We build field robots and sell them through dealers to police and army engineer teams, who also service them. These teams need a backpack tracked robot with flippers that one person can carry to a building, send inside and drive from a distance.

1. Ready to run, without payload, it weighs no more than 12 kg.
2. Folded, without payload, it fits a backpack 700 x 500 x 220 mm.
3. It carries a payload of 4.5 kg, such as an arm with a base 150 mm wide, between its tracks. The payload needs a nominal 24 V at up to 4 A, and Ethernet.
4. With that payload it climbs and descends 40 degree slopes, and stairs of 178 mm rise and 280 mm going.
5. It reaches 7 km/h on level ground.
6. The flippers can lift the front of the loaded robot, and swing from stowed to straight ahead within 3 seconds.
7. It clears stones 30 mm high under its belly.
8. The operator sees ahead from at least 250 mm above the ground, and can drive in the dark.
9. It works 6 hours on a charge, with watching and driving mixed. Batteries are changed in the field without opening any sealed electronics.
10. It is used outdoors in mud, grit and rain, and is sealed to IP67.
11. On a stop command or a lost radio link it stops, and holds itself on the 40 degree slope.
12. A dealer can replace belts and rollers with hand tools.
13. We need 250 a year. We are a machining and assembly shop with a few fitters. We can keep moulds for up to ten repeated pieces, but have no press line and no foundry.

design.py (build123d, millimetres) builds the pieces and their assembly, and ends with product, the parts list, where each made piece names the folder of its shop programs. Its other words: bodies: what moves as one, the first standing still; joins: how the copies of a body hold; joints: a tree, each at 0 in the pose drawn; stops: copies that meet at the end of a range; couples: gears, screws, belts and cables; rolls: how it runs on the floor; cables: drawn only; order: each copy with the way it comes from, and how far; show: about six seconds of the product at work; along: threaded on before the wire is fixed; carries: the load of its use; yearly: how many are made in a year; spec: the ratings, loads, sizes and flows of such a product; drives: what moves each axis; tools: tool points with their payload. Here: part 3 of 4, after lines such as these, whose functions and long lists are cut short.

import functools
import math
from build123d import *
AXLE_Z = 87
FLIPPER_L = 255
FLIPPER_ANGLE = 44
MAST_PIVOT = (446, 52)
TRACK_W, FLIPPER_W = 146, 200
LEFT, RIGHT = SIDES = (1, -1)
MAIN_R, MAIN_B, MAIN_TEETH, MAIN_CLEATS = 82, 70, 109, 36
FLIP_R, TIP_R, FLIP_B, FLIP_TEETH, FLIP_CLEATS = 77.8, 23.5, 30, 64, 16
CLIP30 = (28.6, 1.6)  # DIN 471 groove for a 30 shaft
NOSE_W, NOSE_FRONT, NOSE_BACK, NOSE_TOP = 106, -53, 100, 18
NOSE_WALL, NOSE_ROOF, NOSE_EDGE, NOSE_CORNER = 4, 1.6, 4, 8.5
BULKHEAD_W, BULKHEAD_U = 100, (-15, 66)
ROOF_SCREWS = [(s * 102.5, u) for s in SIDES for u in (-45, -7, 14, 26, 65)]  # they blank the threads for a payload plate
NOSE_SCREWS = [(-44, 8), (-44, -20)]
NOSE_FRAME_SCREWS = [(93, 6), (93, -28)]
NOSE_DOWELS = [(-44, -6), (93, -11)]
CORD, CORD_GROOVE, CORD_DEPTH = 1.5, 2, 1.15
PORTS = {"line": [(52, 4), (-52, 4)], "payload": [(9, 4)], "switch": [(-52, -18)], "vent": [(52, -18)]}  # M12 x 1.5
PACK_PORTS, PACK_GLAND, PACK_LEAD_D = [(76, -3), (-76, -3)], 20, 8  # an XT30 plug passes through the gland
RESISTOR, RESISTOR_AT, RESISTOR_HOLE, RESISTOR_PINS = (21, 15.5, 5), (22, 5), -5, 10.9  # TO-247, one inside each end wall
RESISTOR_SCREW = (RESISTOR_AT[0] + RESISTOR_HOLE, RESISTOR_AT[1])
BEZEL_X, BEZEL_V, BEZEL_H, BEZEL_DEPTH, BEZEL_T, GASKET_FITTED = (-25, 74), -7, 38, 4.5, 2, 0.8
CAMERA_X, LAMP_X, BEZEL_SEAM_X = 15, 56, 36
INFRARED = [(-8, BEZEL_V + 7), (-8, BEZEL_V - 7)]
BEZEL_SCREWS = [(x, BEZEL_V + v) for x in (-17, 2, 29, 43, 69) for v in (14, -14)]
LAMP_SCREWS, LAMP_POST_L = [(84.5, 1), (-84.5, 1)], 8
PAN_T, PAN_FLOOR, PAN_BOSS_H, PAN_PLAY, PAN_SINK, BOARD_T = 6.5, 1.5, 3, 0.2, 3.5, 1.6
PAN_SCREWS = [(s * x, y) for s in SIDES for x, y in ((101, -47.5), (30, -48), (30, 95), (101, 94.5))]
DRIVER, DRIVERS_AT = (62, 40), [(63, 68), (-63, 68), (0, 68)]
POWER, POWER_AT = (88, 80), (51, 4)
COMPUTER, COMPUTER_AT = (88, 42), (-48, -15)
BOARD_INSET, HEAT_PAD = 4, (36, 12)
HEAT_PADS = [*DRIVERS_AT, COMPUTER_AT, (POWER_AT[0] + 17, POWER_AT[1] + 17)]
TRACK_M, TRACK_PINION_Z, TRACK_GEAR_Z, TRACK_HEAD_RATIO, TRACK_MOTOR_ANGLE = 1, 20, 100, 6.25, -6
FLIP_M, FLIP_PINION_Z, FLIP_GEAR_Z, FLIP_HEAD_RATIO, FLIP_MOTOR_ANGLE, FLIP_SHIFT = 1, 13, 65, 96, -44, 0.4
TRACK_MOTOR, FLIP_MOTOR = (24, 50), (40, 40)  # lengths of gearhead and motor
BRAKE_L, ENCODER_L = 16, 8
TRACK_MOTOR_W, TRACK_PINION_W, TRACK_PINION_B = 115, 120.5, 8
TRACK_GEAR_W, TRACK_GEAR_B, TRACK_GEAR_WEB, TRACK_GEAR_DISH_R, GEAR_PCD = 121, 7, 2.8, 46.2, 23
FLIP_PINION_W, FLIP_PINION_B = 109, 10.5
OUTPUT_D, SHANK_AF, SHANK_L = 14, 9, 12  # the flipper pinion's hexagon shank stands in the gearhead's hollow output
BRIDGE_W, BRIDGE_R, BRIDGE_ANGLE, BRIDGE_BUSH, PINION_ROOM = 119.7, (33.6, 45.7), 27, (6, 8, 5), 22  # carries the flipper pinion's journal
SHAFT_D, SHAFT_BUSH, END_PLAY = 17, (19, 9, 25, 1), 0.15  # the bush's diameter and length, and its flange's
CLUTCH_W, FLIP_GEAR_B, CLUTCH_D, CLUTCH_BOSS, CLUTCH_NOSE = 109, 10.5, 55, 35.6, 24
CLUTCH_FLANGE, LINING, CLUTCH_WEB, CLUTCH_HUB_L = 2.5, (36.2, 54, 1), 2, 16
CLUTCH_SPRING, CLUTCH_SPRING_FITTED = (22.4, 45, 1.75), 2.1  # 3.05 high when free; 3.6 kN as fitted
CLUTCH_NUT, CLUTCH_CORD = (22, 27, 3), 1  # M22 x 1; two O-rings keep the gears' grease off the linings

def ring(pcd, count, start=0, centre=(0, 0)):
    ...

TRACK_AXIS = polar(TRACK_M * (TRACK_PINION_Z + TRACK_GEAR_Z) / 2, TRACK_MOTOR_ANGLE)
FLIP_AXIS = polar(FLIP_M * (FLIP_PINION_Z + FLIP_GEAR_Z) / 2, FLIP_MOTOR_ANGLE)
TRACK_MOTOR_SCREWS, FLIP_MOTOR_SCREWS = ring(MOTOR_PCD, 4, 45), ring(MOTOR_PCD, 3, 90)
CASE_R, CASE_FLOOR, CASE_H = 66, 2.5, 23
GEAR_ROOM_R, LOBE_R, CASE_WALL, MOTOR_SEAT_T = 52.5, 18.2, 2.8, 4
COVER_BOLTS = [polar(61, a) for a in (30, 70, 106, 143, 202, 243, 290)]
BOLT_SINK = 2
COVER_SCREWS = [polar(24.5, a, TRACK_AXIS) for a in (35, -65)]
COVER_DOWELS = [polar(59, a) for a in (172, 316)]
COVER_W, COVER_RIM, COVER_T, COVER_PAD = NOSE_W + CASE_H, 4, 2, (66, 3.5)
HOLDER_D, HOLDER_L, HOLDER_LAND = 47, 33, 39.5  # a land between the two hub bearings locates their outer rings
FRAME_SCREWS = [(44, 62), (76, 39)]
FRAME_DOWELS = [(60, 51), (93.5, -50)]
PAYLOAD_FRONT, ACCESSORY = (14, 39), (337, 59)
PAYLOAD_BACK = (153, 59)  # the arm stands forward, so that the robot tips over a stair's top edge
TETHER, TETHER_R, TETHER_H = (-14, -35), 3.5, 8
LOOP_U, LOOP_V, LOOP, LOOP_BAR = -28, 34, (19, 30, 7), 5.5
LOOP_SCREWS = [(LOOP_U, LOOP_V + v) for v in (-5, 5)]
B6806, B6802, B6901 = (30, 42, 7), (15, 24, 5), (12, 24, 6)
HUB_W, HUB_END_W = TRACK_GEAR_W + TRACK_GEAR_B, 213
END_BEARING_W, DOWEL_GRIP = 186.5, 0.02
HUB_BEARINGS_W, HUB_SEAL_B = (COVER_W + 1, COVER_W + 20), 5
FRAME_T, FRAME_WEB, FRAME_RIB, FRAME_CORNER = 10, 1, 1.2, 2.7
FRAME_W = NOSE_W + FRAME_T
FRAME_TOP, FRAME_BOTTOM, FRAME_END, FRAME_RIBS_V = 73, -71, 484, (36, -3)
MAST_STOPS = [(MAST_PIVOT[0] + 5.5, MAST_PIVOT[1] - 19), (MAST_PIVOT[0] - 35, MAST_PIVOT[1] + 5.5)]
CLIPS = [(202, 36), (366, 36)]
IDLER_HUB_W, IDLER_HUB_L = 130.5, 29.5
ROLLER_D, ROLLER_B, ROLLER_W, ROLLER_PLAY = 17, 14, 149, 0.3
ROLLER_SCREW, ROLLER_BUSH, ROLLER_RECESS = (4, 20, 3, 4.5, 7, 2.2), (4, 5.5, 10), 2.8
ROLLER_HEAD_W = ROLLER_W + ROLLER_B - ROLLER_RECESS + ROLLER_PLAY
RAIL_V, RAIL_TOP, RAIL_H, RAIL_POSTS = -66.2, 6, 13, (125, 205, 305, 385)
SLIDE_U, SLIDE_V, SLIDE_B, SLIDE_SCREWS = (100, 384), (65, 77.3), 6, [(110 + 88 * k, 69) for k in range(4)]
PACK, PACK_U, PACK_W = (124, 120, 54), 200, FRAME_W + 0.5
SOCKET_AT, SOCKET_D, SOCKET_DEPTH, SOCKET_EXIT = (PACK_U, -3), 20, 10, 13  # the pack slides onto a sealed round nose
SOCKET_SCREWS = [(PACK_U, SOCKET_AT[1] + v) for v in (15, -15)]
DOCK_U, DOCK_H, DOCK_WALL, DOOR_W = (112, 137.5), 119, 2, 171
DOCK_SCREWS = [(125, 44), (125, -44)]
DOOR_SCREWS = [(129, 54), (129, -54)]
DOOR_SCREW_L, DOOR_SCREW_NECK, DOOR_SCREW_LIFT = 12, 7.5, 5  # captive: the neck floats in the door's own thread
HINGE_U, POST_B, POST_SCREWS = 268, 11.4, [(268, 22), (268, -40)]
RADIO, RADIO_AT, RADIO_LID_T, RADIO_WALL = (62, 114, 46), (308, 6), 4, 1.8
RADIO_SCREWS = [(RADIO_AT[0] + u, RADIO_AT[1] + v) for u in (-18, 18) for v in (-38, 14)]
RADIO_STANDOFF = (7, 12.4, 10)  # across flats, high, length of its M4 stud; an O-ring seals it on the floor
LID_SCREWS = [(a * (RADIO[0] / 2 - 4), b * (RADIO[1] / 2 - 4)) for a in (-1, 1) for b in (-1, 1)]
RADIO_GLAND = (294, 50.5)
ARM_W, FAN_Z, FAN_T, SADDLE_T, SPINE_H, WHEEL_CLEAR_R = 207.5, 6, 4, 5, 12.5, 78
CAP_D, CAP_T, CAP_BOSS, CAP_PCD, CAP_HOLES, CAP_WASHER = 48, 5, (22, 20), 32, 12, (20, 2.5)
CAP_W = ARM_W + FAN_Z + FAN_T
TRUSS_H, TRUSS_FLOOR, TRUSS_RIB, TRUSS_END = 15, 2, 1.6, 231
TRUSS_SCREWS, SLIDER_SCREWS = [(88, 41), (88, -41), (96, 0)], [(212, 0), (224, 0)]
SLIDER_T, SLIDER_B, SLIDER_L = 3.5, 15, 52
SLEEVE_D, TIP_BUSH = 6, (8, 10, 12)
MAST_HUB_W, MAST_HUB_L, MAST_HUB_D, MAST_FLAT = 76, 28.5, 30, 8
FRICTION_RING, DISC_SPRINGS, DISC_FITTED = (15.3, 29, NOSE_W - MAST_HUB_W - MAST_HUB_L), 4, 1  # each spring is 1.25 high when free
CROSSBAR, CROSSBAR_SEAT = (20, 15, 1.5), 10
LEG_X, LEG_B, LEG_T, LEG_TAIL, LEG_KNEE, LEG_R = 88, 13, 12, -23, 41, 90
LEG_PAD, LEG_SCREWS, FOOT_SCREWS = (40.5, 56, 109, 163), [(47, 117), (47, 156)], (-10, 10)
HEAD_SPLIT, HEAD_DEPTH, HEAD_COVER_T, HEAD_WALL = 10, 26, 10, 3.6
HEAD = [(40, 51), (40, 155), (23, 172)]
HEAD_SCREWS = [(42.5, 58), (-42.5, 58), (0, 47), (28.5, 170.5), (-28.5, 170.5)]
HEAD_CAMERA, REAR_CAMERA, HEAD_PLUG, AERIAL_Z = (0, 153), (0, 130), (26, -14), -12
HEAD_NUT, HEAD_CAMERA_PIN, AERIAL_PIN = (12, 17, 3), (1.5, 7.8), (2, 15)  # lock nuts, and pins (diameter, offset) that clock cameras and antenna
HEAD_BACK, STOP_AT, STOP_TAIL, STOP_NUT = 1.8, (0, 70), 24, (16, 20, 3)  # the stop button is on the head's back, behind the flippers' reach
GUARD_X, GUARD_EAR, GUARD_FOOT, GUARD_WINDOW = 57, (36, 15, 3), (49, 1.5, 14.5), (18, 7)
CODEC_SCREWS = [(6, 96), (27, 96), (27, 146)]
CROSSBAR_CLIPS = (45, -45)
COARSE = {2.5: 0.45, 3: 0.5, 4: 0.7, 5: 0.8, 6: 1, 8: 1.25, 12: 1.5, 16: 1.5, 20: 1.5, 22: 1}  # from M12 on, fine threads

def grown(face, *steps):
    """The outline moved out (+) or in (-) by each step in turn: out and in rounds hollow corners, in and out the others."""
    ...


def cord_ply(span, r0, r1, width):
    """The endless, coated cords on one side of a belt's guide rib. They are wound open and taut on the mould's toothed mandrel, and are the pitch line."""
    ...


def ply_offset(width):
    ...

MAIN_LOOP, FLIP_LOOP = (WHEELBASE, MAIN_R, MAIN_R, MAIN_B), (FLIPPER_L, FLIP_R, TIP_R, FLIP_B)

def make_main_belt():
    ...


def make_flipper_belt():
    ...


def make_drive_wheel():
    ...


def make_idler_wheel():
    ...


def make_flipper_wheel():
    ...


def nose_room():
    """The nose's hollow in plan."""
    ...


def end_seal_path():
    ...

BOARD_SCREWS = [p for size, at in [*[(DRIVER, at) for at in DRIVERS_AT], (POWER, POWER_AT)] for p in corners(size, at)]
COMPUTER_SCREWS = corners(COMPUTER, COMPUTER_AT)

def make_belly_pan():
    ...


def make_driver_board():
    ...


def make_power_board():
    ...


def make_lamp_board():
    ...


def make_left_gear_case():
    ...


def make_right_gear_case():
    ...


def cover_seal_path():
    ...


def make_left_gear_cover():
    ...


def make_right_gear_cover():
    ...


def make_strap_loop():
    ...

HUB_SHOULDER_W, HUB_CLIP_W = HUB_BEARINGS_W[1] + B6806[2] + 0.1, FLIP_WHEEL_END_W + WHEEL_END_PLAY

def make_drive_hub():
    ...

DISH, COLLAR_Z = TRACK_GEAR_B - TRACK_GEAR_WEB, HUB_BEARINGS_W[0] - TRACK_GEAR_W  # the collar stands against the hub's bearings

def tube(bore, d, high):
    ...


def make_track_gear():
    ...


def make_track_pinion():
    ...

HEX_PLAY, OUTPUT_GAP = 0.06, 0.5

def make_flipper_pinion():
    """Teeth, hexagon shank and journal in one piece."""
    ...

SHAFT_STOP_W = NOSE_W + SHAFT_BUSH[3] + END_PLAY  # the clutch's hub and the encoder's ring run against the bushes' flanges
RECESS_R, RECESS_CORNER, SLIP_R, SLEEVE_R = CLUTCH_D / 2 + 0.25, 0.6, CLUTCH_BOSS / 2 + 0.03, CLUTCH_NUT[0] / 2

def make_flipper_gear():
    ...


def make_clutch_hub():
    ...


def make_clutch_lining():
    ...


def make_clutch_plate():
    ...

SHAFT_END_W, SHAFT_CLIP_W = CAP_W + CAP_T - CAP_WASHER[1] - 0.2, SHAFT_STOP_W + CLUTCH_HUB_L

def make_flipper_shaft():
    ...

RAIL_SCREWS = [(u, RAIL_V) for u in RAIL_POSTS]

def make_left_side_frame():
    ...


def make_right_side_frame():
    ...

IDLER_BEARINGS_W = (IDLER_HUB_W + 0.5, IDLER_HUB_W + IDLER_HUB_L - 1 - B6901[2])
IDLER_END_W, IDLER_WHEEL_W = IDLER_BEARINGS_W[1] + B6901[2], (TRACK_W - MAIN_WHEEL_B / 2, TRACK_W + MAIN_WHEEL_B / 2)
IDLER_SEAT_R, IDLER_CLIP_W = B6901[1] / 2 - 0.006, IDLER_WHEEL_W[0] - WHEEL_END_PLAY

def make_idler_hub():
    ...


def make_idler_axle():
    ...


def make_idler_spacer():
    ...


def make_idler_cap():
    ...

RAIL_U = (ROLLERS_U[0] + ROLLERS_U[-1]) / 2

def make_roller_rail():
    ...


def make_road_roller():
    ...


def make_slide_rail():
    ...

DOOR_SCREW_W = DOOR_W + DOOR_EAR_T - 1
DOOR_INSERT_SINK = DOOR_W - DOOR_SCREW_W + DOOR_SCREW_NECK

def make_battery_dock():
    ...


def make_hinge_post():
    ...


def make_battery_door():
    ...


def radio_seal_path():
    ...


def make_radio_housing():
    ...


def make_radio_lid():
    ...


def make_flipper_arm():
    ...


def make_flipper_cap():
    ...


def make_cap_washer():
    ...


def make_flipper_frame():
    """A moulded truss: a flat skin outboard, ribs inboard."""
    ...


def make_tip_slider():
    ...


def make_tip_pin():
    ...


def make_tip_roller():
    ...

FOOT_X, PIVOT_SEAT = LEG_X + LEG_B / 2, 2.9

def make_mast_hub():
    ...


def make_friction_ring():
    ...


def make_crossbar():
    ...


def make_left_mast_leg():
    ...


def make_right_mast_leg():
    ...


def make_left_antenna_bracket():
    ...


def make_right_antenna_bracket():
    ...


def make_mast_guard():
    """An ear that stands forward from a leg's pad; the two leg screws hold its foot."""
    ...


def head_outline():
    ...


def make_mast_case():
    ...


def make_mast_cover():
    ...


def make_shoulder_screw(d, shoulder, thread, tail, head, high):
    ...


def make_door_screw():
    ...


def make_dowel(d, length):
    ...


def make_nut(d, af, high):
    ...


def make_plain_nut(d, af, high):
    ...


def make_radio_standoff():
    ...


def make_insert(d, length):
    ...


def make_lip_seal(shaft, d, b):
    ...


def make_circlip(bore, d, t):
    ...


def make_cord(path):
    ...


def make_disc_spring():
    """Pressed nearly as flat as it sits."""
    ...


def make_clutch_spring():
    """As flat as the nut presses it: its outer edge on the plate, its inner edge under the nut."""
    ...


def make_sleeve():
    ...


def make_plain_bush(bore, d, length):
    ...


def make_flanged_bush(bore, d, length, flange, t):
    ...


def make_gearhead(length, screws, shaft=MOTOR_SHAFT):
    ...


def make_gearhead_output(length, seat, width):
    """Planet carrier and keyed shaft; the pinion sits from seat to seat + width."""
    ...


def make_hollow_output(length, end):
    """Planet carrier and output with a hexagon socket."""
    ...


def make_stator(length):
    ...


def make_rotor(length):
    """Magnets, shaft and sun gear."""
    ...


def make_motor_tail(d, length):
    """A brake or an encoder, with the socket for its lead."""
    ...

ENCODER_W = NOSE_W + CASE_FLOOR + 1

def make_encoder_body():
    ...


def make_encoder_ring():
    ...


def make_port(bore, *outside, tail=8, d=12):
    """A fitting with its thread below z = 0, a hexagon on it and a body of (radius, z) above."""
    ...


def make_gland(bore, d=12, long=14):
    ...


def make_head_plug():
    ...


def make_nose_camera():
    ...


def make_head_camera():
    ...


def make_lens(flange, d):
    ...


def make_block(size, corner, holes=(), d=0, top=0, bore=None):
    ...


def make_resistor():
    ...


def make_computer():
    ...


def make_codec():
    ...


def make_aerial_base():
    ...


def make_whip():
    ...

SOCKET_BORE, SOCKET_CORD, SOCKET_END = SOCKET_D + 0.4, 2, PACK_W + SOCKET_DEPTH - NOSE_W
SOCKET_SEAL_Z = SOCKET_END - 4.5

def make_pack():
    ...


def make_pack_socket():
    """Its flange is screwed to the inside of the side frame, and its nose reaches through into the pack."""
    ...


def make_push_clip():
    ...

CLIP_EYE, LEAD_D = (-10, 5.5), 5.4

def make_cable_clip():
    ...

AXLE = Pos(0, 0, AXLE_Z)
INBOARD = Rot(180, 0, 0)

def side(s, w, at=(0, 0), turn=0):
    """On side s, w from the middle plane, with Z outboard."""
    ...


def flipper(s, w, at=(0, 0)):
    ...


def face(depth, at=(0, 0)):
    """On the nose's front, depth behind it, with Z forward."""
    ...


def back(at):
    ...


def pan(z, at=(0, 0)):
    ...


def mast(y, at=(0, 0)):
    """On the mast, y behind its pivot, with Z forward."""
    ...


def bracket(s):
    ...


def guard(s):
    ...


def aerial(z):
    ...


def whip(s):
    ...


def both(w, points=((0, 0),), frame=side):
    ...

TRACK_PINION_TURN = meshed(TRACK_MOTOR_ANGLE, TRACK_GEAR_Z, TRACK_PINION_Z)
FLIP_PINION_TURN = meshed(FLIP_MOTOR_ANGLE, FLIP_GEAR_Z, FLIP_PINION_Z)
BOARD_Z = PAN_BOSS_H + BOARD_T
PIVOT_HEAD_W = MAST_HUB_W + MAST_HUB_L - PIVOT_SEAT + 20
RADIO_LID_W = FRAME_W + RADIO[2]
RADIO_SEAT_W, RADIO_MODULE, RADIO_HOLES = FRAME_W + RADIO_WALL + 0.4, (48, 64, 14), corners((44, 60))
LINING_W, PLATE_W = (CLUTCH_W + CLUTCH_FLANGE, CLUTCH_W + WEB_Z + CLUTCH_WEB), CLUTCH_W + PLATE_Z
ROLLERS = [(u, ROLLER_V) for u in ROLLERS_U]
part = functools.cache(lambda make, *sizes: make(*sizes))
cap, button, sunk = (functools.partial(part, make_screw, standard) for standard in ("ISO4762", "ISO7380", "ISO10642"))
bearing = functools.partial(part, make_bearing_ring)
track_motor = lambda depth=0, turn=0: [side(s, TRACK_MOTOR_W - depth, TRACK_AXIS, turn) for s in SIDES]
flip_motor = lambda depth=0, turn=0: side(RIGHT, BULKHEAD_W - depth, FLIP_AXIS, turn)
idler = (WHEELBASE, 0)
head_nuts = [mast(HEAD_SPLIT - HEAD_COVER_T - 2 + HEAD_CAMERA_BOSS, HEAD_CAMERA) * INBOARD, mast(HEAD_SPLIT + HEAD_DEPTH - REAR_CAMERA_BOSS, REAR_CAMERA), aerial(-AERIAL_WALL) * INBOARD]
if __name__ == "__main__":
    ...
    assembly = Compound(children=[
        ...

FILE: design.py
        *[face(BEZEL_DEPTH - GASKET_FITTED - BEZEL_T, p) * button(2.5, 8) for p in BEZEL_SCREWS],  # Bezel screw
        face(BEZEL_DEPTH, (CAMERA_X, BEZEL_V)) * make_nose_camera(),  # Nose camera-1
        face(BEZEL_DEPTH, (LAMP_X, BEZEL_V)) * make_lens(28, 24.7),  # Lamp window-1
        *[face(BEZEL_DEPTH, p) * part(make_lens, 9, 6.7) for p in INFRARED],  # Infrared window
        face(NOSE_WALL + LAMP_POST_L + BOARD_T) * make_lamp_board(),  # Lamp board-1
        *[face(NOSE_WALL + LAMP_POST_L, p) * part(tube, 3, 5, LAMP_POST_L) for p in LAMP_SCREWS],  # Lamp standoff
        *[face(0, p) * button(3, 8) for p in LAMP_SCREWS],  # Front screw
        *[face(NOSE_WALL + LAMP_POST_L + BOARD_T, p) * INBOARD * button(3, 5) for p in LAMP_SCREWS],  # Lamp board screw
        *[Pos(*p, AXLE_Z + NOSE_TOP) * button(2.5, 4) for p in ROOF_SCREWS],  # Roof screw
        *[back(p) * part(make_gland, LEAD_D + 0.05) for p in PORTS["line"]],  # Nose gland
        *[back(p) * part(make_gland, PACK_LEAD_D + 0.05, PACK_GLAND, 20) for p in PACK_PORTS],  # Pack gland
        back(PORTS["payload"][0]) * make_port(0, (7, 3.1), (7, 14), (6, 15)),  # Payload socket-1
        back(PORTS["switch"][0]) * make_port(0, (7, 3.1), (7, 4), (4.5, 4), (4.5, 6), tail=14),  # Power switch-1
        back(PORTS["vent"][0]) * make_port(0, (7, 3.1), (7, 6), (5, 7)),  # Vent-1
        pan(0) * make_belly_pan(),  # Belly pan-1
        pan(-CORD_DEPTH / 2) * make_cord(grown(nose_room(), NOSE_WALL / 2)),  # Pan seal-1
        *[pan(PAN_SINK - PAN_T, p) * INBOARD * cap(3, 8) for p in PAN_SCREWS],  # Pan screw
        *[pan(PAN_BOSS_H, p) * part(make_driver_board) for p in DRIVERS_AT],  # Driver board
        *[pan(PAN_BOSS_H - 1.1, p) * part(make_block, (*HEAT_PAD, 1.2), 2) for p in HEAT_PADS],  # Thermal pad
        pan(PAN_BOSS_H, POWER_AT) * make_power_board(),  # Power board-1
        pan(PAN_BOSS_H, COMPUTER_AT) * make_computer(),  # Computer-1
        *[pan(BOARD_Z, p) * button(2.5, 6) for p in BOARD_SCREWS + COMPUTER_SCREWS],  # Board screw
        *[p * INBOARD * part(make_resistor) for p in both(BULKHEAD_W, [RESISTOR_AT])],  # Braking resistor
        *[p * INBOARD * button(3, 10) for p in both(BULKHEAD_W - RESISTOR[2], [RESISTOR_SCREW])],  # Resistor screw

        side(LEFT, 0, turn=180 - FLIPPER_ANGLE) * make_flipper_shaft(),  # Flipper shaft-1
        *[p * INBOARD * part(make_flanged_bush, SHAFT_D, *SHAFT_BUSH) for p in both(NOSE_W)],  # Shaft bush
        flip_motor() * make_gearhead(FLIP_MOTOR[0], [(u, -v) for u, v in FLIP_MOTOR_SCREWS], OUTPUT_D),  # Flipper gearhead-1
        flip_motor(0, FLIP_PINION_TURN) * make_hollow_output(FLIP_MOTOR[0], FLIP_PINION_W - OUTPUT_GAP - BULKHEAD_W),  # Flipper gearhead output-1
        flip_motor(FLIP_MOTOR[0], 90) * make_stator(FLIP_MOTOR[1]),  # Flipper motor stator-1
        flip_motor(FLIP_MOTOR[0]) * make_rotor(FLIP_MOTOR[1]),  # Flipper motor rotor-1
        flip_motor(sum(FLIP_MOTOR), 90) * part(make_motor_tail, 30, BRAKE_L),  # Flipper brake-1
        flip_motor(sum(FLIP_MOTOR) + BRAKE_L, 90) * part(make_motor_tail, 28, ENCODER_L),  # Flipper motor encoder-1
        *[side(RIGHT, NOSE_W - 0.09, (FLIP_AXIS[0] + u, FLIP_AXIS[1] + v)) * sunk(3, 10) for u, v in FLIP_MOTOR_SCREWS],  # Flipper motor screw
        side(RIGHT, FLIP_PINION_W, FLIP_AXIS, FLIP_PINION_TURN) * make_flipper_pinion(),  # Flipper pinion-1
        side(RIGHT, CLUTCH_W) * make_flipper_gear(),  # Flipper gear-1
        flipper(RIGHT, CLUTCH_W) * make_clutch_hub(),  # Clutch hub-1
        *[flipper(RIGHT, w) * part(make_clutch_lining) for w in LINING_W],  # Clutch lining
        flipper(RIGHT, PLATE_W) * make_clutch_plate(),  # Clutch plate-1
        *[flipper(RIGHT, w + CLUTCH_FLANGE / 2) * Solid.make_torus(RECESS_R - 0.4 * CLUTCH_CORD, CLUTCH_CORD / 2) for w in (CLUTCH_W, PLATE_W)],  # Clutch seal
        flipper(RIGHT, PLATE_W + CLUTCH_FLANGE) * make_clutch_spring(),  # Clutch spring-1
        flipper(RIGHT, PLATE_W + CLUTCH_FLANGE + CLUTCH_SPRING_FITTED) * make_plain_nut(*CLUTCH_NUT),  # Clutch nut-1
        *[p * part(make_circlip, 14, 17.4, 1) for p in both(SHAFT_CLIP_W + 0.05)],  # Shaft ring
        side(LEFT, ENCODER_W) * make_encoder_body(),  # Flipper encoder-1
        flipper(LEFT, SHAFT_STOP_W) * make_encoder_ring(),  # Flipper encoder ring-1
        side(LEFT, NOSE_W + TETHER_H + 1, TETHER) * button(3, 6),  # Tether screw-1

        side(LEFT, NOSE_W) * make_left_gear_case(),  # Left gear case-1
        side(RIGHT, NOSE_W) * make_right_gear_case(),  # Right gear case-1

        side(RIGHT, BRIDGE_W, FLIP_AXIS) * make_plain_bush(*BRIDGE_BUSH),  # Bridge bush-1
        *[side(LEFT, s * (NOSE_W - CORD_DEPTH / 2)) * make_cord(end_seal_path()) for s in SIDES],  # End seal
        *[p * part(make_dowel, 5, 10) for p in both(NOSE_W - 7.5, NOSE_DOWELS)],  # Nose dowel
        *[p * cap(4, 10) for p in both(NOSE_W + CASE_FLOOR, NOSE_SCREWS)],  # Case screw with thread lock
        *[side(s, NOSE_W, (LOOP_U, LOOP_V)) * INBOARD * part(make_strap_loop) for s in SIDES],  # Strap loop
        *[p * button(3, 8) for p in both(NOSE_W + CASE_FLOOR, LOOP_SCREWS)],  # Loop screw
        *[p * INBOARD * button(5, 6) for p in both(NOSE_W, [PAYLOAD_FRONT, PAYLOAD_BACK, ACCESSORY])],  # Payload screw
        *[p * part(make_gearhead, TRACK_MOTOR[0], tuple(TRACK_MOTOR_SCREWS)) for p in track_motor()],  # Track gearhead
        *[p * part(make_gearhead_output, TRACK_MOTOR[0], TRACK_PINION_W - TRACK_MOTOR_W, TRACK_PINION_B) for p in track_motor(0, TRACK_PINION_TURN)],  # Track gearhead output
        *[p * part(make_stator, TRACK_MOTOR[1]) for p in track_motor(TRACK_MOTOR[0])],  # Track motor stator
        *[p * part(make_rotor, TRACK_MOTOR[1]) for p in track_motor(TRACK_MOTOR[0])],  # Track motor rotor
        *[p * part(make_motor_tail, 30, BRAKE_L) for p in track_motor(sum(TRACK_MOTOR))],  # Track brake
        *[p * part(make_motor_tail, 28, ENCODER_L) for p in track_motor(sum(TRACK_MOTOR) + BRAKE_L)],  # Track motor encoder
        *[p * Pos(*q, MOTOR_SEAT_T - 0.09) * sunk(3, 8) for p in track_motor() for q in TRACK_MOTOR_SCREWS],  # Track motor screw
        *[side(s, TRACK_PINION_W, TRACK_AXIS, TRACK_PINION_TURN) * part(make_track_pinion) for s in SIDES],  # Track pinion
        side(LEFT, COVER_W) * make_left_gear_cover(),  # Left gear cover-1
        side(RIGHT, COVER_W) * make_right_gear_cover(),  # Right gear cover-1
        *[side(LEFT, s * (COVER_W + CORD_DEPTH / 2)) * make_cord(cover_seal_path()) for s in SIDES],  # Cover seal
        *[p * part(make_dowel, 4, 10) for p in both(COVER_W - 6.5, COVER_DOWELS)],  # Cover dowel
        *[p * INBOARD * button(3, 25) for p in both(NOSE_W + BOLT_SINK, COVER_BOLTS)],  # Cover bolt
        *[p * sunk(3, 10) for p in both(COVER_W + COVER_RIM - 0.09, COVER_SCREWS)],  # Cover screw
        *[side(s, w) * bearing(B6806, True) for s in SIDES for w in HUB_BEARINGS_W],  # Hub bearing outer
        *[side(s, w) * bearing(B6806, False) for s in SIDES for w in HUB_BEARINGS_W],  # Hub bearing inner
        *[p * part(make_lip_seal, 32, B6806[1], HUB_SEAL_B) for p in both(COVER_W + HOLDER_L - HUB_SEAL_B)],  # Hub seal
        *[p * part(make_drive_hub) for p in both(HUB_W)],  # Drive hub
        *[p * part(make_track_gear) for p in both(TRACK_GEAR_W)],  # Track gear
        *[p * INBOARD * sunk(3, 8) for p in both(TRACK_GEAR_W + DISH + 0.09, ring(GEAR_PCD, 6))],  # Gear screw
        *[p * bearing(B6802, True) for p in both(END_BEARING_W)],  # End bearing outer
        *[p * bearing(B6802, False) for p in both(END_BEARING_W)],  # End bearing inner
        *[p * part(make_lip_seal, 15, B6802[1], 5) for p in both(END_BEARING_W + B6802[2] + 0.2)],  # Shaft seal
        *[p * part(make_drive_wheel) for p in both(TRACK_W)],  # Drive wheel
        *[p * part(make_flipper_wheel) for p in both(FLIPPER_W)],  # Flipper wheel
        *[p * part(make_circlip, CLIP30[0], 36, 1.5) for p in both(HUB_CLIP_W + 0.05)],  # Hub circlip
        *[p * part(make_main_belt) for p in both(TRACK_W)],  # Main belt
        *[side(LEFT, s * TRACK_W + way * ply_offset(MAIN_B)) * part(cord_ply, *MAIN_LOOP) for s in SIDES for way in SIDES],  # Main cord ply

        side(LEFT, NOSE_W) * make_left_side_frame(),  # Left side frame-1
        side(RIGHT, NOSE_W) * make_right_side_frame(),  # Right side frame-1
        *[p * INBOARD * button(4, 10) for p in both(NOSE_W, FRAME_SCREWS)],  # Frame screw with thread lock
        *[p * cap(4, 16) for p in both(FRAME_W - 1, NOSE_FRAME_SCREWS)],  # Frame bolt
        *[p * part(make_dowel, 5, 10) for p in both(FRAME_W - 9.9, FRAME_DOWELS)],  # Frame dowel
        *[side(s, FRAME_W, (RAIL_U, RAIL_V), 90 - 90 * s) * part(make_roller_rail) for s in SIDES],  # Roller rail
        *[p * INBOARD * button(4, 16) for p in both(NOSE_W, RAIL_SCREWS)],  # Rail screw
        *[p * part(make_road_roller) for p in both(ROLLER_W, ROLLERS)],  # Road roller
        *[p * part(make_plain_bush, *ROLLER_BUSH) for p in both(ROLLER_W + 0.6, ROLLERS)],  # Roller bush
        *[p * part(make_shoulder_screw, *ROLLER_SCREW) for p in both(ROLLER_HEAD_W, ROLLERS)],  # Roller screw
        *[side(LEFT, s * (FRAME_W + SLIDE_B / 2) - SLIDE_B / 2, (0, SLIDE_V[0])) * part(make_slide_rail) for s in SIDES],  # Slide rail
        *[p * button(3, 12) for p in both(FRAME_W + SLIDE_B, SLIDE_SCREWS)],  # Slide screw
        *[side(s, NOSE_W, p) * Rot(0, 0, 90 * (1 + s)) * INBOARD * part(make_cable_clip) for s in SIDES for p in CLIPS],  # Cable clip
        *[p * INBOARD * button(4, 10) for p in both(NOSE_W - 1.2, CLIPS)],  # Clip screw
        *[p * part(make_idler_axle) for p in both(FRAME_W, [idler])],  # Idler axle
        *[p * INBOARD * part(tube, 8.4, 21, 4) for p in both(NOSE_W, [idler])],  # Axle washer
        *[p * INBOARD * part(make_nut, 8, 13, 6.8) for p in both(NOSE_W - 4, [idler])],  # Axle nut
        *[p * Rot(0, 90, 0) * cap(4, 35) for p in both(NOSE_W + FRAME_T / 2, [(FRAME_END, 0)])],  # Tension screw
        *[p * part(make_idler_hub) for p in both(IDLER_HUB_W, [idler])],  # Idler hub
        *[side(s, w, idler) * bearing(B6901, True) for s in SIDES for w in IDLER_BEARINGS_W],  # Idler bearing outer
        *[side(s, w, idler) * bearing(B6901, False) for s in SIDES for w in IDLER_BEARINGS_W],  # Idler bearing inner
        *[p * part(make_idler_spacer) for p in both(IDLER_BEARINGS_W[0] + B6901[2], [idler])],  # Idler spacer
        *[p * part(make_idler_cap) for p in both(IDLER_END_W, [idler])],  # Idler cap
        *[p * sunk(6, 16) for p in both(IDLER_END_W + 4.93, [idler])],  # Idler screw
        *[p * part(make_idler_wheel) for p in both(TRACK_W, [idler])],  # Idler wheel
        *[p * part(make_circlip, CLIP30[0], 36, 1.5) for p in both(IDLER_CLIP_W - 1.55, [idler])],  # Idler circlip

        *[p * part(make_battery_dock) for p in both(FRAME_W)],  # Battery dock
        *[p * part(make_pack_socket) for p in both(NOSE_W, [SOCKET_AT])],  # Pack socket
        *[p * Solid.make_torus(SOCKET_BORE / 2 - 0.4 * SOCKET_CORD, SOCKET_CORD / 2) for p in both(NOSE_W + SOCKET_SEAL_Z, [SOCKET_AT])],  # Pack seal
        *[p * INBOARD * button(3, 10) for p in both(NOSE_W - 3, SOCKET_SCREWS)],  # Socket screw
        *[p * part(make_hinge_post) for p in both(FRAME_W, [(HINGE_U, 0)])],  # Hinge post
        *[p * INBOARD * part(make_insert, 4, 8) for p in both(FRAME_W, DOCK_SCREWS + POST_SCREWS)],  # Foot insert
        *[p * part(make_insert, 4, 8) for p in both(DOOR_W - DOOR_INSERT_SINK, DOOR_SCREWS)],  # Door insert
        *[p * INBOARD * button(4, 16) for p in both(NOSE_W, DOCK_SCREWS + POST_SCREWS)],  # Bay screw
        *[side(s, PACK_W, (PACK_U, 0), 90 - 90 * s) * part(make_pack) for s in SIDES],  # Battery
        *[p * part(make_battery_door) for p in both(DOOR_W)],  # Battery door
        *[Pos(s * DOOR_W, HINGE_U, AXLE_Z + way * (DOCK_H / 2 - 8) - 8) * part(make_dowel, 3, 16) for s in SIDES for way in SIDES],  # Hinge pin
        *[p * part(make_door_screw) for p in both(DOOR_SCREW_W, DOOR_SCREWS)],  # Door screw
        side(LEFT, FRAME_W, RADIO_AT) * make_radio_housing(),  # Radio housing-1
        side(LEFT, RADIO_SEAT_W, (RADIO_AT[0], RADIO_AT[1] - 12)) * make_block(RADIO_MODULE, 4, RADIO_HOLES, 3.4, bore=(8.8, RADIO_STANDOFF[1] - 0.4)),  # Radio-1
        side(LEFT, RADIO_SEAT_W - 0.45, (RADIO_AT[0], RADIO_AT[1] - 12)) * make_block((*RADIO_MODULE[:2], 0.5), 4, RADIO_HOLES, 8.8),  # Radio pad-1
        *[side(LEFT, FRAME_W + RADIO_WALL, p) * part(make_radio_standoff) for p in RADIO_SCREWS],  # Radio standoff
        *[side(LEFT, RADIO_SEAT_W + RADIO_MODULE[2], p) * button(3, 8) for p in RADIO_SCREWS],  # Radio screw
        side(LEFT, FRAME_W, RADIO_GLAND) * INBOARD * make_gland(8, 16),  # Radio gland-1
        side(LEFT, RADIO_LID_W + CORD_DEPTH / 2, RADIO_AT) * make_cord(radio_seal_path()),  # Radio seal-1
        side(LEFT, RADIO_LID_W, RADIO_AT) * make_radio_lid(),  # Radio lid-1
        *[side(LEFT, RADIO_LID_W + RADIO_LID_T, RADIO_AT) * Pos(*p) * button(3, 10) for p in LID_SCREWS],  # Lid screw

        *[flipper(s, ARM_W) * part(make_flipper_arm) for s in SIDES],  # Flipper arm
        *[flipper(s, CAP_W) * part(make_flipper_cap) for s in SIDES],  # Flipper cap
        *[p * INBOARD * sunk(3, 8) for p in both(ARM_W + FAN_Z + 0.09, ring(CAP_PCD, CAP_HOLES, 15), flipper)],  # Cap screw
        *[flipper(s, CAP_W + CAP_T - CAP_WASHER[1]) * part(make_cap_washer) for s in SIDES],  # Cap washer
        *[flipper(s, CAP_W + CAP_T - 0.02) * sunk(4, 12) for s in SIDES],  # Shaft screw
        *[flipper(s, ARM_W) * part(make_flipper_frame) for s in SIDES],  # Flipper frame
        *[p * INBOARD * button(4, 20) for p in both(ARM_W - TRUSS_H, TRUSS_SCREWS, flipper)],  # Truss screw
        *[p * part(make_tip_slider) for p in both(ARM_W, [(FLIPPER_L, 0)], flipper)],  # Tip slider
        *[p * part(make_sleeve) for p in both(ARM_W - TRUSS_H, SLIDER_SCREWS, flipper)],  # Slider sleeve
        *[p * INBOARD * cap(3, 25) for p in both(ARM_W - TRUSS_H - 1, SLIDER_SCREWS, flipper)],  # Slider screw
        *[p * part(make_tip_pin) for p in both(ARM_W, [(FLIPPER_L, 0)], flipper)],  # Tip pin
        *[p * button(4, 12) for p in both(ARM_W + SLIDER_T, [(FLIPPER_L, 0)], flipper)],  # Tip screw
        *[p * part(make_tip_roller) for p in both(FLIPPER_W, [(FLIPPER_L, 0)], flipper)],  # Tip roller
        *[p * part(make_plain_bush, *TIP_BUSH) for p in both(FLIPPER_W - TIP_BUSH[2] / 2, [(FLIPPER_L, 0)], flipper)],  # Tip bush
        *[flipper(LEFT, s * FLIPPER_W) * part(make_flipper_belt) for s in SIDES],  # Flipper belt
        *[flipper(LEFT, s * FLIPPER_W + way * ply_offset(FLIP_B)) * part(cord_ply, *FLIP_LOOP) for s in SIDES for way in SIDES],  # Flipper cord ply

        AXLE * Pos(0, *MAST_PIVOT) * make_crossbar(),  # Crossbar-1
        *[p * part(make_mast_hub) for p in both(MAST_HUB_W, [MAST_PIVOT])],  # Mast hub
        mast(MAST_FLAT + LEG_T / 2) * make_left_mast_leg(),  # Left mast leg-1
        mast(MAST_FLAT + LEG_T / 2) * make_right_mast_leg(),  # Right mast leg-1
        bracket(LEFT) * make_left_antenna_bracket(),  # Left antenna bracket-1
        bracket(RIGHT) * make_right_antenna_bracket(),  # Right antenna bracket-1
        *[AXLE * Pos(x, MAST_PIVOT[0], MAST_PIVOT[1] - CROSSBAR[1] / 2) * part(make_push_clip) for x in CROSSBAR_CLIPS],  # Push clip
        *[mast(MAST_FLAT + LEG_T + 4, (s * FOOT_X, z)) * INBOARD * cap(3, 25) for s in SIDES for z in FOOT_SCREWS],  # Foot screw
        *[whip(s) * part(make_whip) for s in SIDES],  # Whip antenna
        mast(HEAD_SPLIT) * make_mast_case(),  # Mast case-1
        *[guard(s) * part(make_mast_guard) for s in SIDES],  # Mast guard
        *[mast(MAST_FLAT - GUARD_FOOT[1], (s * x, z)) * button(4, 20) for s in SIDES for x, z in LEG_SCREWS],  # Leg screw
        mast(HEAD_SPLIT) * make_mast_cover(),  # Mast cover-1
        mast(HEAD_SPLIT - CORD_DEPTH / 2) * make_cord(grown(head_outline(), -HEAD_WALL / 2)),  # Mast seal-1
        *[mast(HEAD_SPLIT - 3, p) * cap(3, 8) for p in HEAD_SCREWS],  # Head screw
        mast(HEAD_SPLIT - HEAD_COVER_T - 2, HEAD_CAMERA) * part(make_head_camera),  # Mast camera-1
        mast(HEAD_SPLIT + HEAD_DEPTH, REAR_CAMERA) * INBOARD * part(make_head_camera),  # Mast camera-2
        mast(HEAD_SPLIT - HEAD_COVER_T + 2) * make_codec(),  # Video encoder-1
        *[mast(HEAD_SPLIT - HEAD_COVER_T, p) * button(2.5, 6) for p in CODEC_SCREWS],  # Encoder screw
        aerial(0) * make_aerial_base(),  # Satellite antenna-1
        aerial(10) * make_block((43, 25, 8), 8, top=2.5),  # Radome-1
        *[p * part(make_plain_nut, *HEAD_NUT) for p in head_nuts],  # Head nut
        mast(HEAD_SPLIT + HEAD_DEPTH, STOP_AT) * INBOARD * make_port(0, (7, 3.1), (7, 7), (13, 7), (13, 12), (11, 14), tail=STOP_TAIL, d=STOP_NUT[0]),  # Stop button-1
        mast(HEAD_SPLIT + HEAD_DEPTH - HEAD_BACK, STOP_AT) * make_plain_nut(*STOP_NUT),  # Stop nut-1
        mast(HEAD_SPLIT - HEAD_PLUG[1], (HEAD_PLUG[0], HEAD[0][1])) * Rot(90, 0, 0) * make_head_plug(),  # Mast plug-1
        *[p * part(make_flanged_bush, 8, 10, 10, 15, 1) for p in both(NOSE_W, [MAST_PIVOT])],  # Pivot bush
        *[p * INBOARD * part(make_friction_ring) for p in both(NOSE_W, [MAST_PIVOT])],  # Friction ring
        *[p * part(tube, 8.4, 16, 1.6) for p in both(FRAME_W, [MAST_PIVOT])],  # Pivot washer
        *[side(s, FRAME_W + 1.6 + (k + 0.5) * DISC_FITTED, MAST_PIVOT) * Rot(180 * (k + 1), 0, 0) * part(make_disc_spring) for s in SIDES for k in range(DISC_SPRINGS)],  # Disc spring
        *[p * part(make_shoulder_screw, 8, 20, 6, 11, 13, 5.5) for p in both(PIVOT_HEAD_W, [MAST_PIVOT])],  # Pivot screw
        *[p * part(make_dowel, 5, 20) for p in both(FRAME_W - 20, MAST_STOPS)],  # Stop pin
    ])


# ---------------------------------------------------------------- product
BLACK, BRIGHT, STEEL, PLASTIC = "#161616 anodised aluminium", "aluminium", "stainless steel", "#1b1b1b plastic"
AL6061, AL7075, ACETAL, GEAR_STEEL = "aluminium 6061-T6", "aluminium 7075-T6", "acetal (POM)", "case-hardening steel 16MnCr5"


def made(material, finish, *names):
    return {name: {"folder": name.lower().replace(" ", "_"), "material": material, "finish": finish} for name in names}


def bought(what, finish=STEEL, material="stainless steel 304", **more):
    return {"bought": what, "finish": finish, "material": material, **more}


def thread(male, d, z0, z1, at=(0, 0), pitch=None):
    return {"male": male, "d": d, "pitch": pitch or COARSE[d], "from": [*at, z0], "to": [*at, z1]}


def fitting(what, grams, tail=8, finish=BLACK, d=12):
    return bought(what, finish, AL6061, grams=grams, threads=[thread(True, d, 0, -tail)])


def gearmotor(name, what, screws, grams):
    parts = ("gearhead", "gearhead output", "motor stator", "motor rotor", "brake", "motor encoder")
    unit = {f"{name} {p}": bought(what, "steel", "steel C45", grams=g) for p, g in zip(parts, grams)}
    unit[f"{name} gearhead"]["threads"] = [thread(False, 3, 0, -6.5, p) for p in screws]
    return unit


def rubber(what, grams=None):
    return bought(what, "black rubber", "rubber NBR", **({"grams": grams} if grams else {}))


# All screws but the door and tension screws go in with medium thread lock.
SCREWS = {"ISO7380 M2.5x4": ["Roof screw"], "ISO7380 M2.5x6": ["Board screw"], "ISO7380 M3x5": ["Lamp board screw"], "ISO7380 M3x6": ["Tether screw"],
          "ISO7380 M3x8": ["Radio screw"], "ISO7380 M3x10": ["Lid screw", "Socket screw", "Resistor screw"], "ISO7380 M3x12": ["Slide screw"], "ISO7380 M3x25": ["Cover bolt"],
          "ISO7380 M4x10": ["Frame screw with thread lock", "Clip screw"], "ISO7380 M4x12": ["Tip screw"], "ISO7380 M4x16": ["Rail screw", "Bay screw"], "ISO7380 M4x20": ["Truss screw", "Leg screw"],
          "ISO7380 M5x6": ["Payload screw"], "ISO4762 M3x8": ["Pan screw", "Head screw"], "ISO4762 M3x25": ["Foot screw", "Slider screw"],
          "ISO4762 M4x10": ["Case screw with thread lock"], "ISO4762 M4x16": ["Frame bolt"], "ISO4762 M4x35": ["Tension screw"],
          "ISO10642 M3x8": ["Track motor screw", "Gear screw"], "ISO10642 M3x10": ["Flipper motor screw", "Cover screw"],
          "ISO2338 5x10": ["Nose dowel", "Frame dowel"], "ISO2338 4x10": ["Cover dowel"], "ISO2338 3x16": ["Hinge pin"],
          "ISO7089 M8": ["Pivot washer"], "ISO7040 M8": ["Axle nut"]}
SEALING_SCREWS = {"Front screw": ("button", 3, 8), "Loop screw": ("button", 3, 8), "Bezel screw": ("button", 2.5, 8), "Encoder screw": ("button", 2.5, 6)}
PIECES = {
    **made(AL6061, BLACK, "Nose housing", "Bezel", "Left gear case", "Right gear case", "Left gear cover", "Right gear cover", "Radio housing", "Radio lid",
           "Mast hub", "Left mast leg", "Right mast leg", "Left antenna bracket", "Right antenna bracket", "Mast guard", "Mast case", "Mast cover", "Crossbar"),
    **made(AL7075, BLACK, "Belly pan", "Left side frame", "Right side frame", "Roller rail", "Drive hub", "Flipper shaft", "Track gear", "Clutch hub", "Clutch plate",
           "Flipper arm", "Flipper cap", "Cap washer", "Idler axle"),
    **made(AL6061, BRIGHT, "Strap loop", "Idler hub", "Idler cap", "Idler spacer"),
    **made(AL7075, "#b08a5c anodised aluminium", "Tip slider"),
    **made(GEAR_STEEL, "steel", "Track pinion", "Flipper pinion", "Flipper gear"),
    **made("phenolic laminate", "brown plastic", "Clutch lining", "Friction ring"),
    **made("stainless steel 303", STEEL, "Tip pin"),
    **made("PA6", PLASTIC, "Drive wheel", "Idler wheel", "Flipper wheel"), **made("PA6-GF30", PLASTIC, "Flipper frame"),
    **made("PA12", PLASTIC, "Battery dock", "Hinge post"),
    **made(ACETAL, PLASTIC, "Battery door", "Slide rail", "Tip roller"), **made(ACETAL, "#ddd2bd plastic", "Road roller"),
    **made("TPU", "black rubber", "Main belt", "Flipper belt"), **made("rubber EPDM", "black rubber", "Bezel gasket"),
    **made("FR4", "green", "Driver board", "Power board", "Lamp board"),
    **{name: {"bought": size, "finish": STEEL} for size, names in SCREWS.items() for name in names},
    **{name: {"bought": size, "finish": "blackened steel"} for name, size in (("Cap screw", "ISO10642 M3x8"), ("Shaft screw", "ISO10642 M4x12"), ("Idler screw", "ISO10642 M6x16"))},
    **{name: {"bought": "INSERT M4x8"} for name in ("Foot insert", "Door insert")},
    **{f"{name} bearing {race}": {"bought": f"BEARING {size}"} for name, size in (("End", 6802), ("Idler", 6901)) for race in ("outer", "inner")},
    **{f"Hub bearing {race}": bought("ball bearing 6806-2RS 30 x 42 x 7", "steel", "bearing steel 100Cr6", grams=g) for race, g in (("outer", 15), ("inner", 9))},
    **gearmotor("Track", "brushless motor 24 V 150 W 8500 rpm with Hall sensors and thermistor, planetary gearbox 36 mm 6.25:1, spring-applied brake 0.3 N m, encoder", TRACK_MOTOR_SCREWS, (62, 34, 140, 58, 48, 8)),
    **gearmotor("Flipper", "brushless motor 24 V 70 W 6000 rpm with Hall sensors and thermistor, high-torque planetary gearbox 36 mm 96:1, 8 N m (12 peak) with hollow hexagon output, "
                "spring-applied brake 0.3 N m, encoder",
                [(u, -v) for u, v in FLIP_MOTOR_SCREWS], (98, 82, 108, 44, 48, 8)),
    **{name: bought("hollow-shaft absolute magnetic encoder 44 mm, 14 bit, 5 V", PLASTIC, "PBT-GF30", grams=g) for name, g in (("Flipper encoder", 16), ("Flipper encoder ring", 8))},
    "Hub seal": rubber("rotary lip seal 32 x 42 x 5 NBR", 5), "Shaft seal": rubber("rotary lip seal 15 x 24 x 5 NBR", 2.5),
    **{name: rubber("O-ring, cord 1.5 NBR 50 Shore A") for name in ("Pan seal", "End seal", "Cover seal", "Mast seal", "Radio seal")},
    "Clutch seal": rubber("O-ring 53 x 1 NBR"), "Pack seal": rubber("O-ring 17 x 2 NBR"),
    "Clutch spring": bought("disc spring DIN 2093 B45, 45 x 22.4 x 1.75", "blackened steel", "spring steel"),
    "Clutch nut": bought("thin lock nut M22 x 1", "zinc steel", "steel C45", threads=[thread(False, CLUTCH_NUT[0], 0, CLUTCH_NUT[2])]),
    "Head nut": bought("thin lock nut M12 x 1.5", BRIGHT, AL6061, threads=[thread(False, HEAD_NUT[0], 0, HEAD_NUT[2])]),
    "Stop button": bought("sealed latching stop button M16 x 1, IP67, red mushroom head, released by pulling, opening contact 36 V 1 A", "#b3261e plastic", "PBT-GF30", grams=18,
                          threads=[thread(True, STOP_NUT[0], 0, -STOP_TAIL, pitch=1)]),
    "Stop nut": bought("thin lock nut M16 x 1", BRIGHT, AL6061, threads=[thread(False, STOP_NUT[0], 0, STOP_NUT[2], pitch=1)]),
    "Thermal pad": bought("thermal pad 36 x 12 x 1.2, 3 W/mK", "grey rubber", "silicone"),
    **{name: bought(what, material="stainless spring steel 301", flexible=True) for name, what in
       (("Hub circlip", "circlip DIN 471 30 x 1.5"), ("Idler circlip", "circlip DIN 471 30 x 1.5"),
        ("Shaft ring", "snap ring for a 15 shaft"), ("Disc spring", "disc spring DIN 2093 A16, 16 x 8.2 x 0.9"))},
    "Stop pin": bought("hardened dowel pin ISO 8734 5 x 20", material="stainless steel 420"),
    "Axle washer": bought("heavy washer DIN 7349 8.4 x 21 x 4"),
    **{name: bought(f"self-sealing {head} head screw M{d} x {long} with O-ring", threads=[thread(True, d, 0, -long)]) for name, (head, d, long) in SEALING_SCREWS.items()},
    **{name: bought("endless open-wound aramid cord ply, coated with polyurethane, 0.4 thick", "black rubber", "aramid fabric") for name in ("Main cord ply", "Flipper cord ply")},
    **{name: bought("PTFE-lined wrapped bush {} x {} x {}".format(*size), "bronze", "phosphor bronze") for name, size in (("Bridge bush", BRIDGE_BUSH), ("Tip bush", TIP_BUSH))},
    "Shaft bush": bought("PTFE-lined wrapped flanged bush 17 x 19 x 9", "bronze", "phosphor bronze"),
    "Roller bush": bought("dry-running polymer bush 4 x 5.5 x 10, dirt-resistant grade", "#ddd2bd plastic", "PA6"),
    "Radio standoff": bought("self-sealing standoff 12.4 high with O-ring, stud M4 x 10, tapped M3", BRIGHT, AL7075,
                             threads=[thread(True, 4, 0, -RADIO_STANDOFF[2]), thread(False, 3, RADIO_STANDOFF[1], RADIO_STANDOFF[1] - 8)]),
    "Slider sleeve": bought("headed compression limiter M3, 6 x 15", BRIGHT, AL6061),
    "Radio pad": bought("punched thermal pad 48 x 64 x 0.5, 3 W/mK", "grey rubber", "silicone"),
    "Braking resistor": bought("thick-film resistor 2.4 ohm, 140 W and 0.9 K/W on a heat sink with thermal paste, TO-247", PLASTIC, "PBT-GF30", grams=4),
    "Pivot bush": bought("polymer flanged bush 8 x 10 x 10", PLASTIC, ACETAL),
    "Pivot screw": bought("shoulder screw ISO 7379 8 x 20 M6", threads=[thread(True, 6, -20, -31)]),
    "Roller screw": bought("hardened stainless shoulder screw 4 x 20 M3", material="stainless steel 420", threads=[thread(True, 3, -20, -24.5)]),
    "Door screw": bought("captive slotted large pan head screw M4 x 12, with a neck", "blackened steel", threads=[thread(True, 4, -DOOR_SCREW_NECK, -DOOR_SCREW_L)]),
    "Lamp standoff": bought("round standoff M3 x 8, tapped through", BRIGHT, AL6061, threads=[thread(False, 3, 0, LAMP_POST_L)]),
    "Push clip": bought("nylon push-mount cable clip 9 mm", PLASTIC, "PA6", flexible=True),
    "Cable clip": bought("nylon P-clip 9 mm", PLASTIC, "PA6"),
    "Nose gland": fitting("cable gland M12 x 1.5 IP68", 4), "Radio gland": fitting("cable gland M16 x 1.5 IP68, its seal pierced for three cables", 7, d=16),
    "Pack gland": fitting("cable gland M20 x 1.5 IP68, for cables of 6 to 12", 10, d=PACK_GLAND),
    "Payload socket": fitting("sealed 8-pin panel socket M12 with cap, 24 V 4 A and Ethernet", 9), "Vent": fitting("membrane vent M12 x 1.5", 3),
    "Power switch": fitting("sealed latching push switch M12, 36 V 2 A", 8, 14), "Mast plug": fitting("sealed 8-pin panel plug M12 with boot", 12),
    "Nose camera": bought("sealed wide-angle HD camera 5 V 1 W, USB", "#0c0d10 plastic", AL6061, grams=22),
    "Mast camera": fitting("sealed HD and infrared camera 5 V 1 W, M12 body", 7, 13, "#0c0d10 plastic"),
    "Lamp window": bought("frosted glass lamp lens 25 mm with flange", "#b9b9b4 plastic", "glass"), "Infrared window": bought("infrared filter lens 7 mm with flange", "#3a3436 plastic", "glass"),
    "Computer": bought("computer module on carrier with inertial sensor, CAN and Ethernet switch, 5 V 8 W", "green", "FR4", grams=55),
    "Video encoder": bought("two-channel video encoder and satellite receiver module, 12 V 3 W", "green", "FR4", grams=22, threads=[thread(False, 2.5, 0, -6, p) for p in CODEC_SCREWS]),
    "Radio": bought("2 x 2 MIMO mesh radio module, 12 V 6 W", BRIGHT, AL6061, grams=55),
    "Satellite antenna": fitting("GNSS antenna with radome, M12 stud", 16, 9), "Radome": bought("GNSS antenna with radome, M12 stud", "#d9d7d2 plastic", "ASA", grams=5),
    "Whip antenna": bought("whip antenna 2.4 GHz, M8 stud", PLASTIC, "ASA", grams=18, threads=[thread(True, 8, 0, -9)]),
    "Battery": bought("lithium-ion battery pack 25.2 V 6 Ah, 151 Wh, 20 A, with protection and thermistor, sealed, with a round IP68 socket and a finger grip", "#c9a878 plastic", "PC-ABS", grams=750),
    "Pack socket": bought("sealed round blind-mate connector IP68, 2 contacts 30 A, with moulded-on lead 2 x 2.5 mm2", PLASTIC, "PBT-GF30", grams=20),
}


def named(name, count=1, s=LEFT):
    """The copies of a piece on one side, where each side has count of them."""
    return [f"{name}-{k + 1 + count * (s == RIGHT)}" for k in range(count)]


def one(name, s=LEFT):
    return named(name, 1, s)[0]


def hand(name, s):
    return f"{HAND[s].title()} {name}-1"


def point(s, w, at=(0, 0), frame=side):
    return [round(c, 3) for c in frame(s, w, at).position]


def put(copies, way=None, travel=40, **more):
    return {"put": [copies] if isinstance(copies, str) else copies, **({"from": list(way), "travel": travel} if way else {}), **more}


def group(name, steps, way, travel):
    return [{"group": name, "steps": steps}, put("@" + name, way, travel)]


def gearmotor_parts(name, s=LEFT):
    return [one(f"{name} {p}", s) for p in ("gearhead", "gearhead output", "motor stator", "motor rotor", "brake", "motor encoder")]


def belt_on(kind, s):
    """The belt, with its plies moulded in, is laid round wheels of which one at least is still loose, so that its rib never has to be forced over a rim."""
    return [put(named(f"{kind} cord ply", 2, s), in_place="wound"), put(one(f"{kind} belt", s), in_place="wound")]


def races(name, k):
    return [f"{name} bearing outer-{k}", f"{name} bearing inner-{k}"]


HAND = {LEFT: "left", RIGHT: "right"}
X, UP, DOWN, FORE, AFT = [1, 0, 0], (0, 0, 1), (0, 0, -1), (0, -1, 0), (0, 1, 0)
DOOR_SCREW_OUT = round(360 * DOOR_SCREW_LIFT / COARSE[4])
TRACK_RATIO, FLIP_RATIO = TRACK_GEAR_Z / TRACK_PINION_Z, FLIP_GEAR_Z / FLIP_PINION_Z
FLIPPER_PARTS = [("Flipper arm", 1), ("Flipper cap", 1), ("Cap screw", CAP_HOLES), ("Cap washer", 1), ("Shaft screw", 1), ("Flipper frame", 1), ("Truss screw", 3), ("Tip slider", 1),
                 ("Slider screw", 2), ("Slider sleeve", 2), ("Tip pin", 1), ("Tip screw", 1), ("Flipper belt", 1), ("Flipper cord ply", 2), ("End bearing inner", 1), ("Shaft ring", 1)]
MAST_PARTS = [("Mast hub", 1), ("Push clip", 1), ("Foot screw", 2), ("Whip antenna", 1), ("Leg screw", 2), ("Mast guard", 1), ("Mast camera", 1), ("Pivot screw", 1), ("Disc spring", DISC_SPRINGS)]

# The flipper gear slips between its linings at 50 N m, which the nut sets on the disc spring before it is locked; it is listed with the shaft
bodies = {
    "chassis": ["Nose housing-1"],
    "flippers": ["Flipper shaft-1", "Flipper gear-1", "Clutch hub-1", "Clutch plate-1", "Flipper encoder ring-1", *named("Clutch lining", 2), *named("Clutch seal", 2), "Clutch spring-1", "Clutch nut-1",
                 *[c for s in SIDES for name, count in FLIPPER_PARTS for c in named(name, count, s)]],
    "flipper pinion": ["Flipper pinion-1", "Flipper gearhead output-1"], "flipper rotor": ["Flipper motor rotor-1"],
    "mast": ["Crossbar-1", "Left mast leg-1", "Right mast leg-1", "Left antenna bracket-1", "Right antenna bracket-1", "Mast case-1", "Mast cover-1", "Mast seal-1", "Video encoder-1", "Satellite antenna-1", "Radome-1", "Mast plug-1", "Stop button-1", "Stop nut-1",
             *named("Head screw", 5), *named("Head nut", 3), *named("Encoder screw", 3), *[c for s in SIDES for name, count in MAST_PARTS for c in named(name, count, s)]],
}


def hinge(name, on, at, **more):
    return {"name": name, "type": "hinge", "on": on, "moves": name, "at": at, "axis": X, **more}


joints = [hinge("flippers", "chassis", point(LEFT, 0)), hinge("flipper pinion", "chassis", point(RIGHT, NOSE_W, FLIP_AXIS)), hinge("flipper rotor", "chassis", point(RIGHT, 40, FLIP_AXIS)),
          hinge("mast", "chassis", point(LEFT, 0, MAST_PIVOT), range=[0, 90], holds_by=["Friction ring-1", "Mast hub-1"])]
couples = [{"follows": "flipper pinion", "drive": "flippers", "ratio": -FLIP_RATIO, "between": ["Flipper pinion-1", "Flipper gear-1"]},
           {"follows": "flipper rotor", "drive": "flipper pinion", "ratio": FLIP_HEAD_RATIO, "between": ["Flipper motor rotor-1", "Flipper gearhead output-1"], "unit": True}]
drives = [{"joint": "flippers", "by": ["Flipper motor stator-1", "Flipper motor rotor-1"], "rated": 35, "peak": 50, "speed": 75, "brake": True}]
stops = [{"joint": "mast", "at": 0, "between": ["Left mast leg-1", "Stop pin-1"]}, {"joint": "mast", "at": 90, "between": ["Left mast leg-1", "Stop pin-2"]}]
joins = [["Flipper pinion-1", "Flipper gearhead output-1", "glue"], *[[pad, "Belly pan-1", "glue"] for pad in named("Thermal pad", len(HEAT_PADS))], ["Bridge bush-1", "Right gear case-1", "press"],
         ["Clutch lining-1", "Clutch hub-1", "glue"], ["Clutch lining-2", "Clutch plate-1", "glue"]]
order = [
    put("Nose housing-1"), put(["Nose camera-1", "Lamp window-1", *named("Infrared window", 2)], FORE), put("Bezel gasket-1", FORE, 15), put("Bezel-1", FORE, 15), put(named("Bezel screw", 10), FORE, 15),
    {"group": "lamp", "steps": [put("Lamp board-1"), put(named("Lamp standoff", 2), FORE, 10), put(named("Lamp board screw", 2), AFT, 10)]},
    put("@lamp", path=[[0, 8, 0], [0, 0, -70]]), put(named("Front screw", 2), FORE, 15),
    put([*named("Nose gland", 2), *named("Pack gland", 2), "Payload socket-1", "Power switch-1", "Vent-1"], AFT, 20), put(named("Roof screw", len(ROOF_SCREWS)), UP, 10),
    *[put(one(name, s), (-s, 0, 0), 15) for s in SIDES for name in ("Braking resistor", "Resistor screw")],
    {"group": "flipper motor", "steps": [put(gearmotor_parts("Flipper")), put("Flipper pinion-1", (-1, 0, 0), 20)]},
    put("@flipper motor", path=[[26, 0, 0], [0, 0, -60]]), put(named("Flipper motor screw", 3), (-1, 0, 0), 15), put("Flipper shaft-1", X, 340),
]
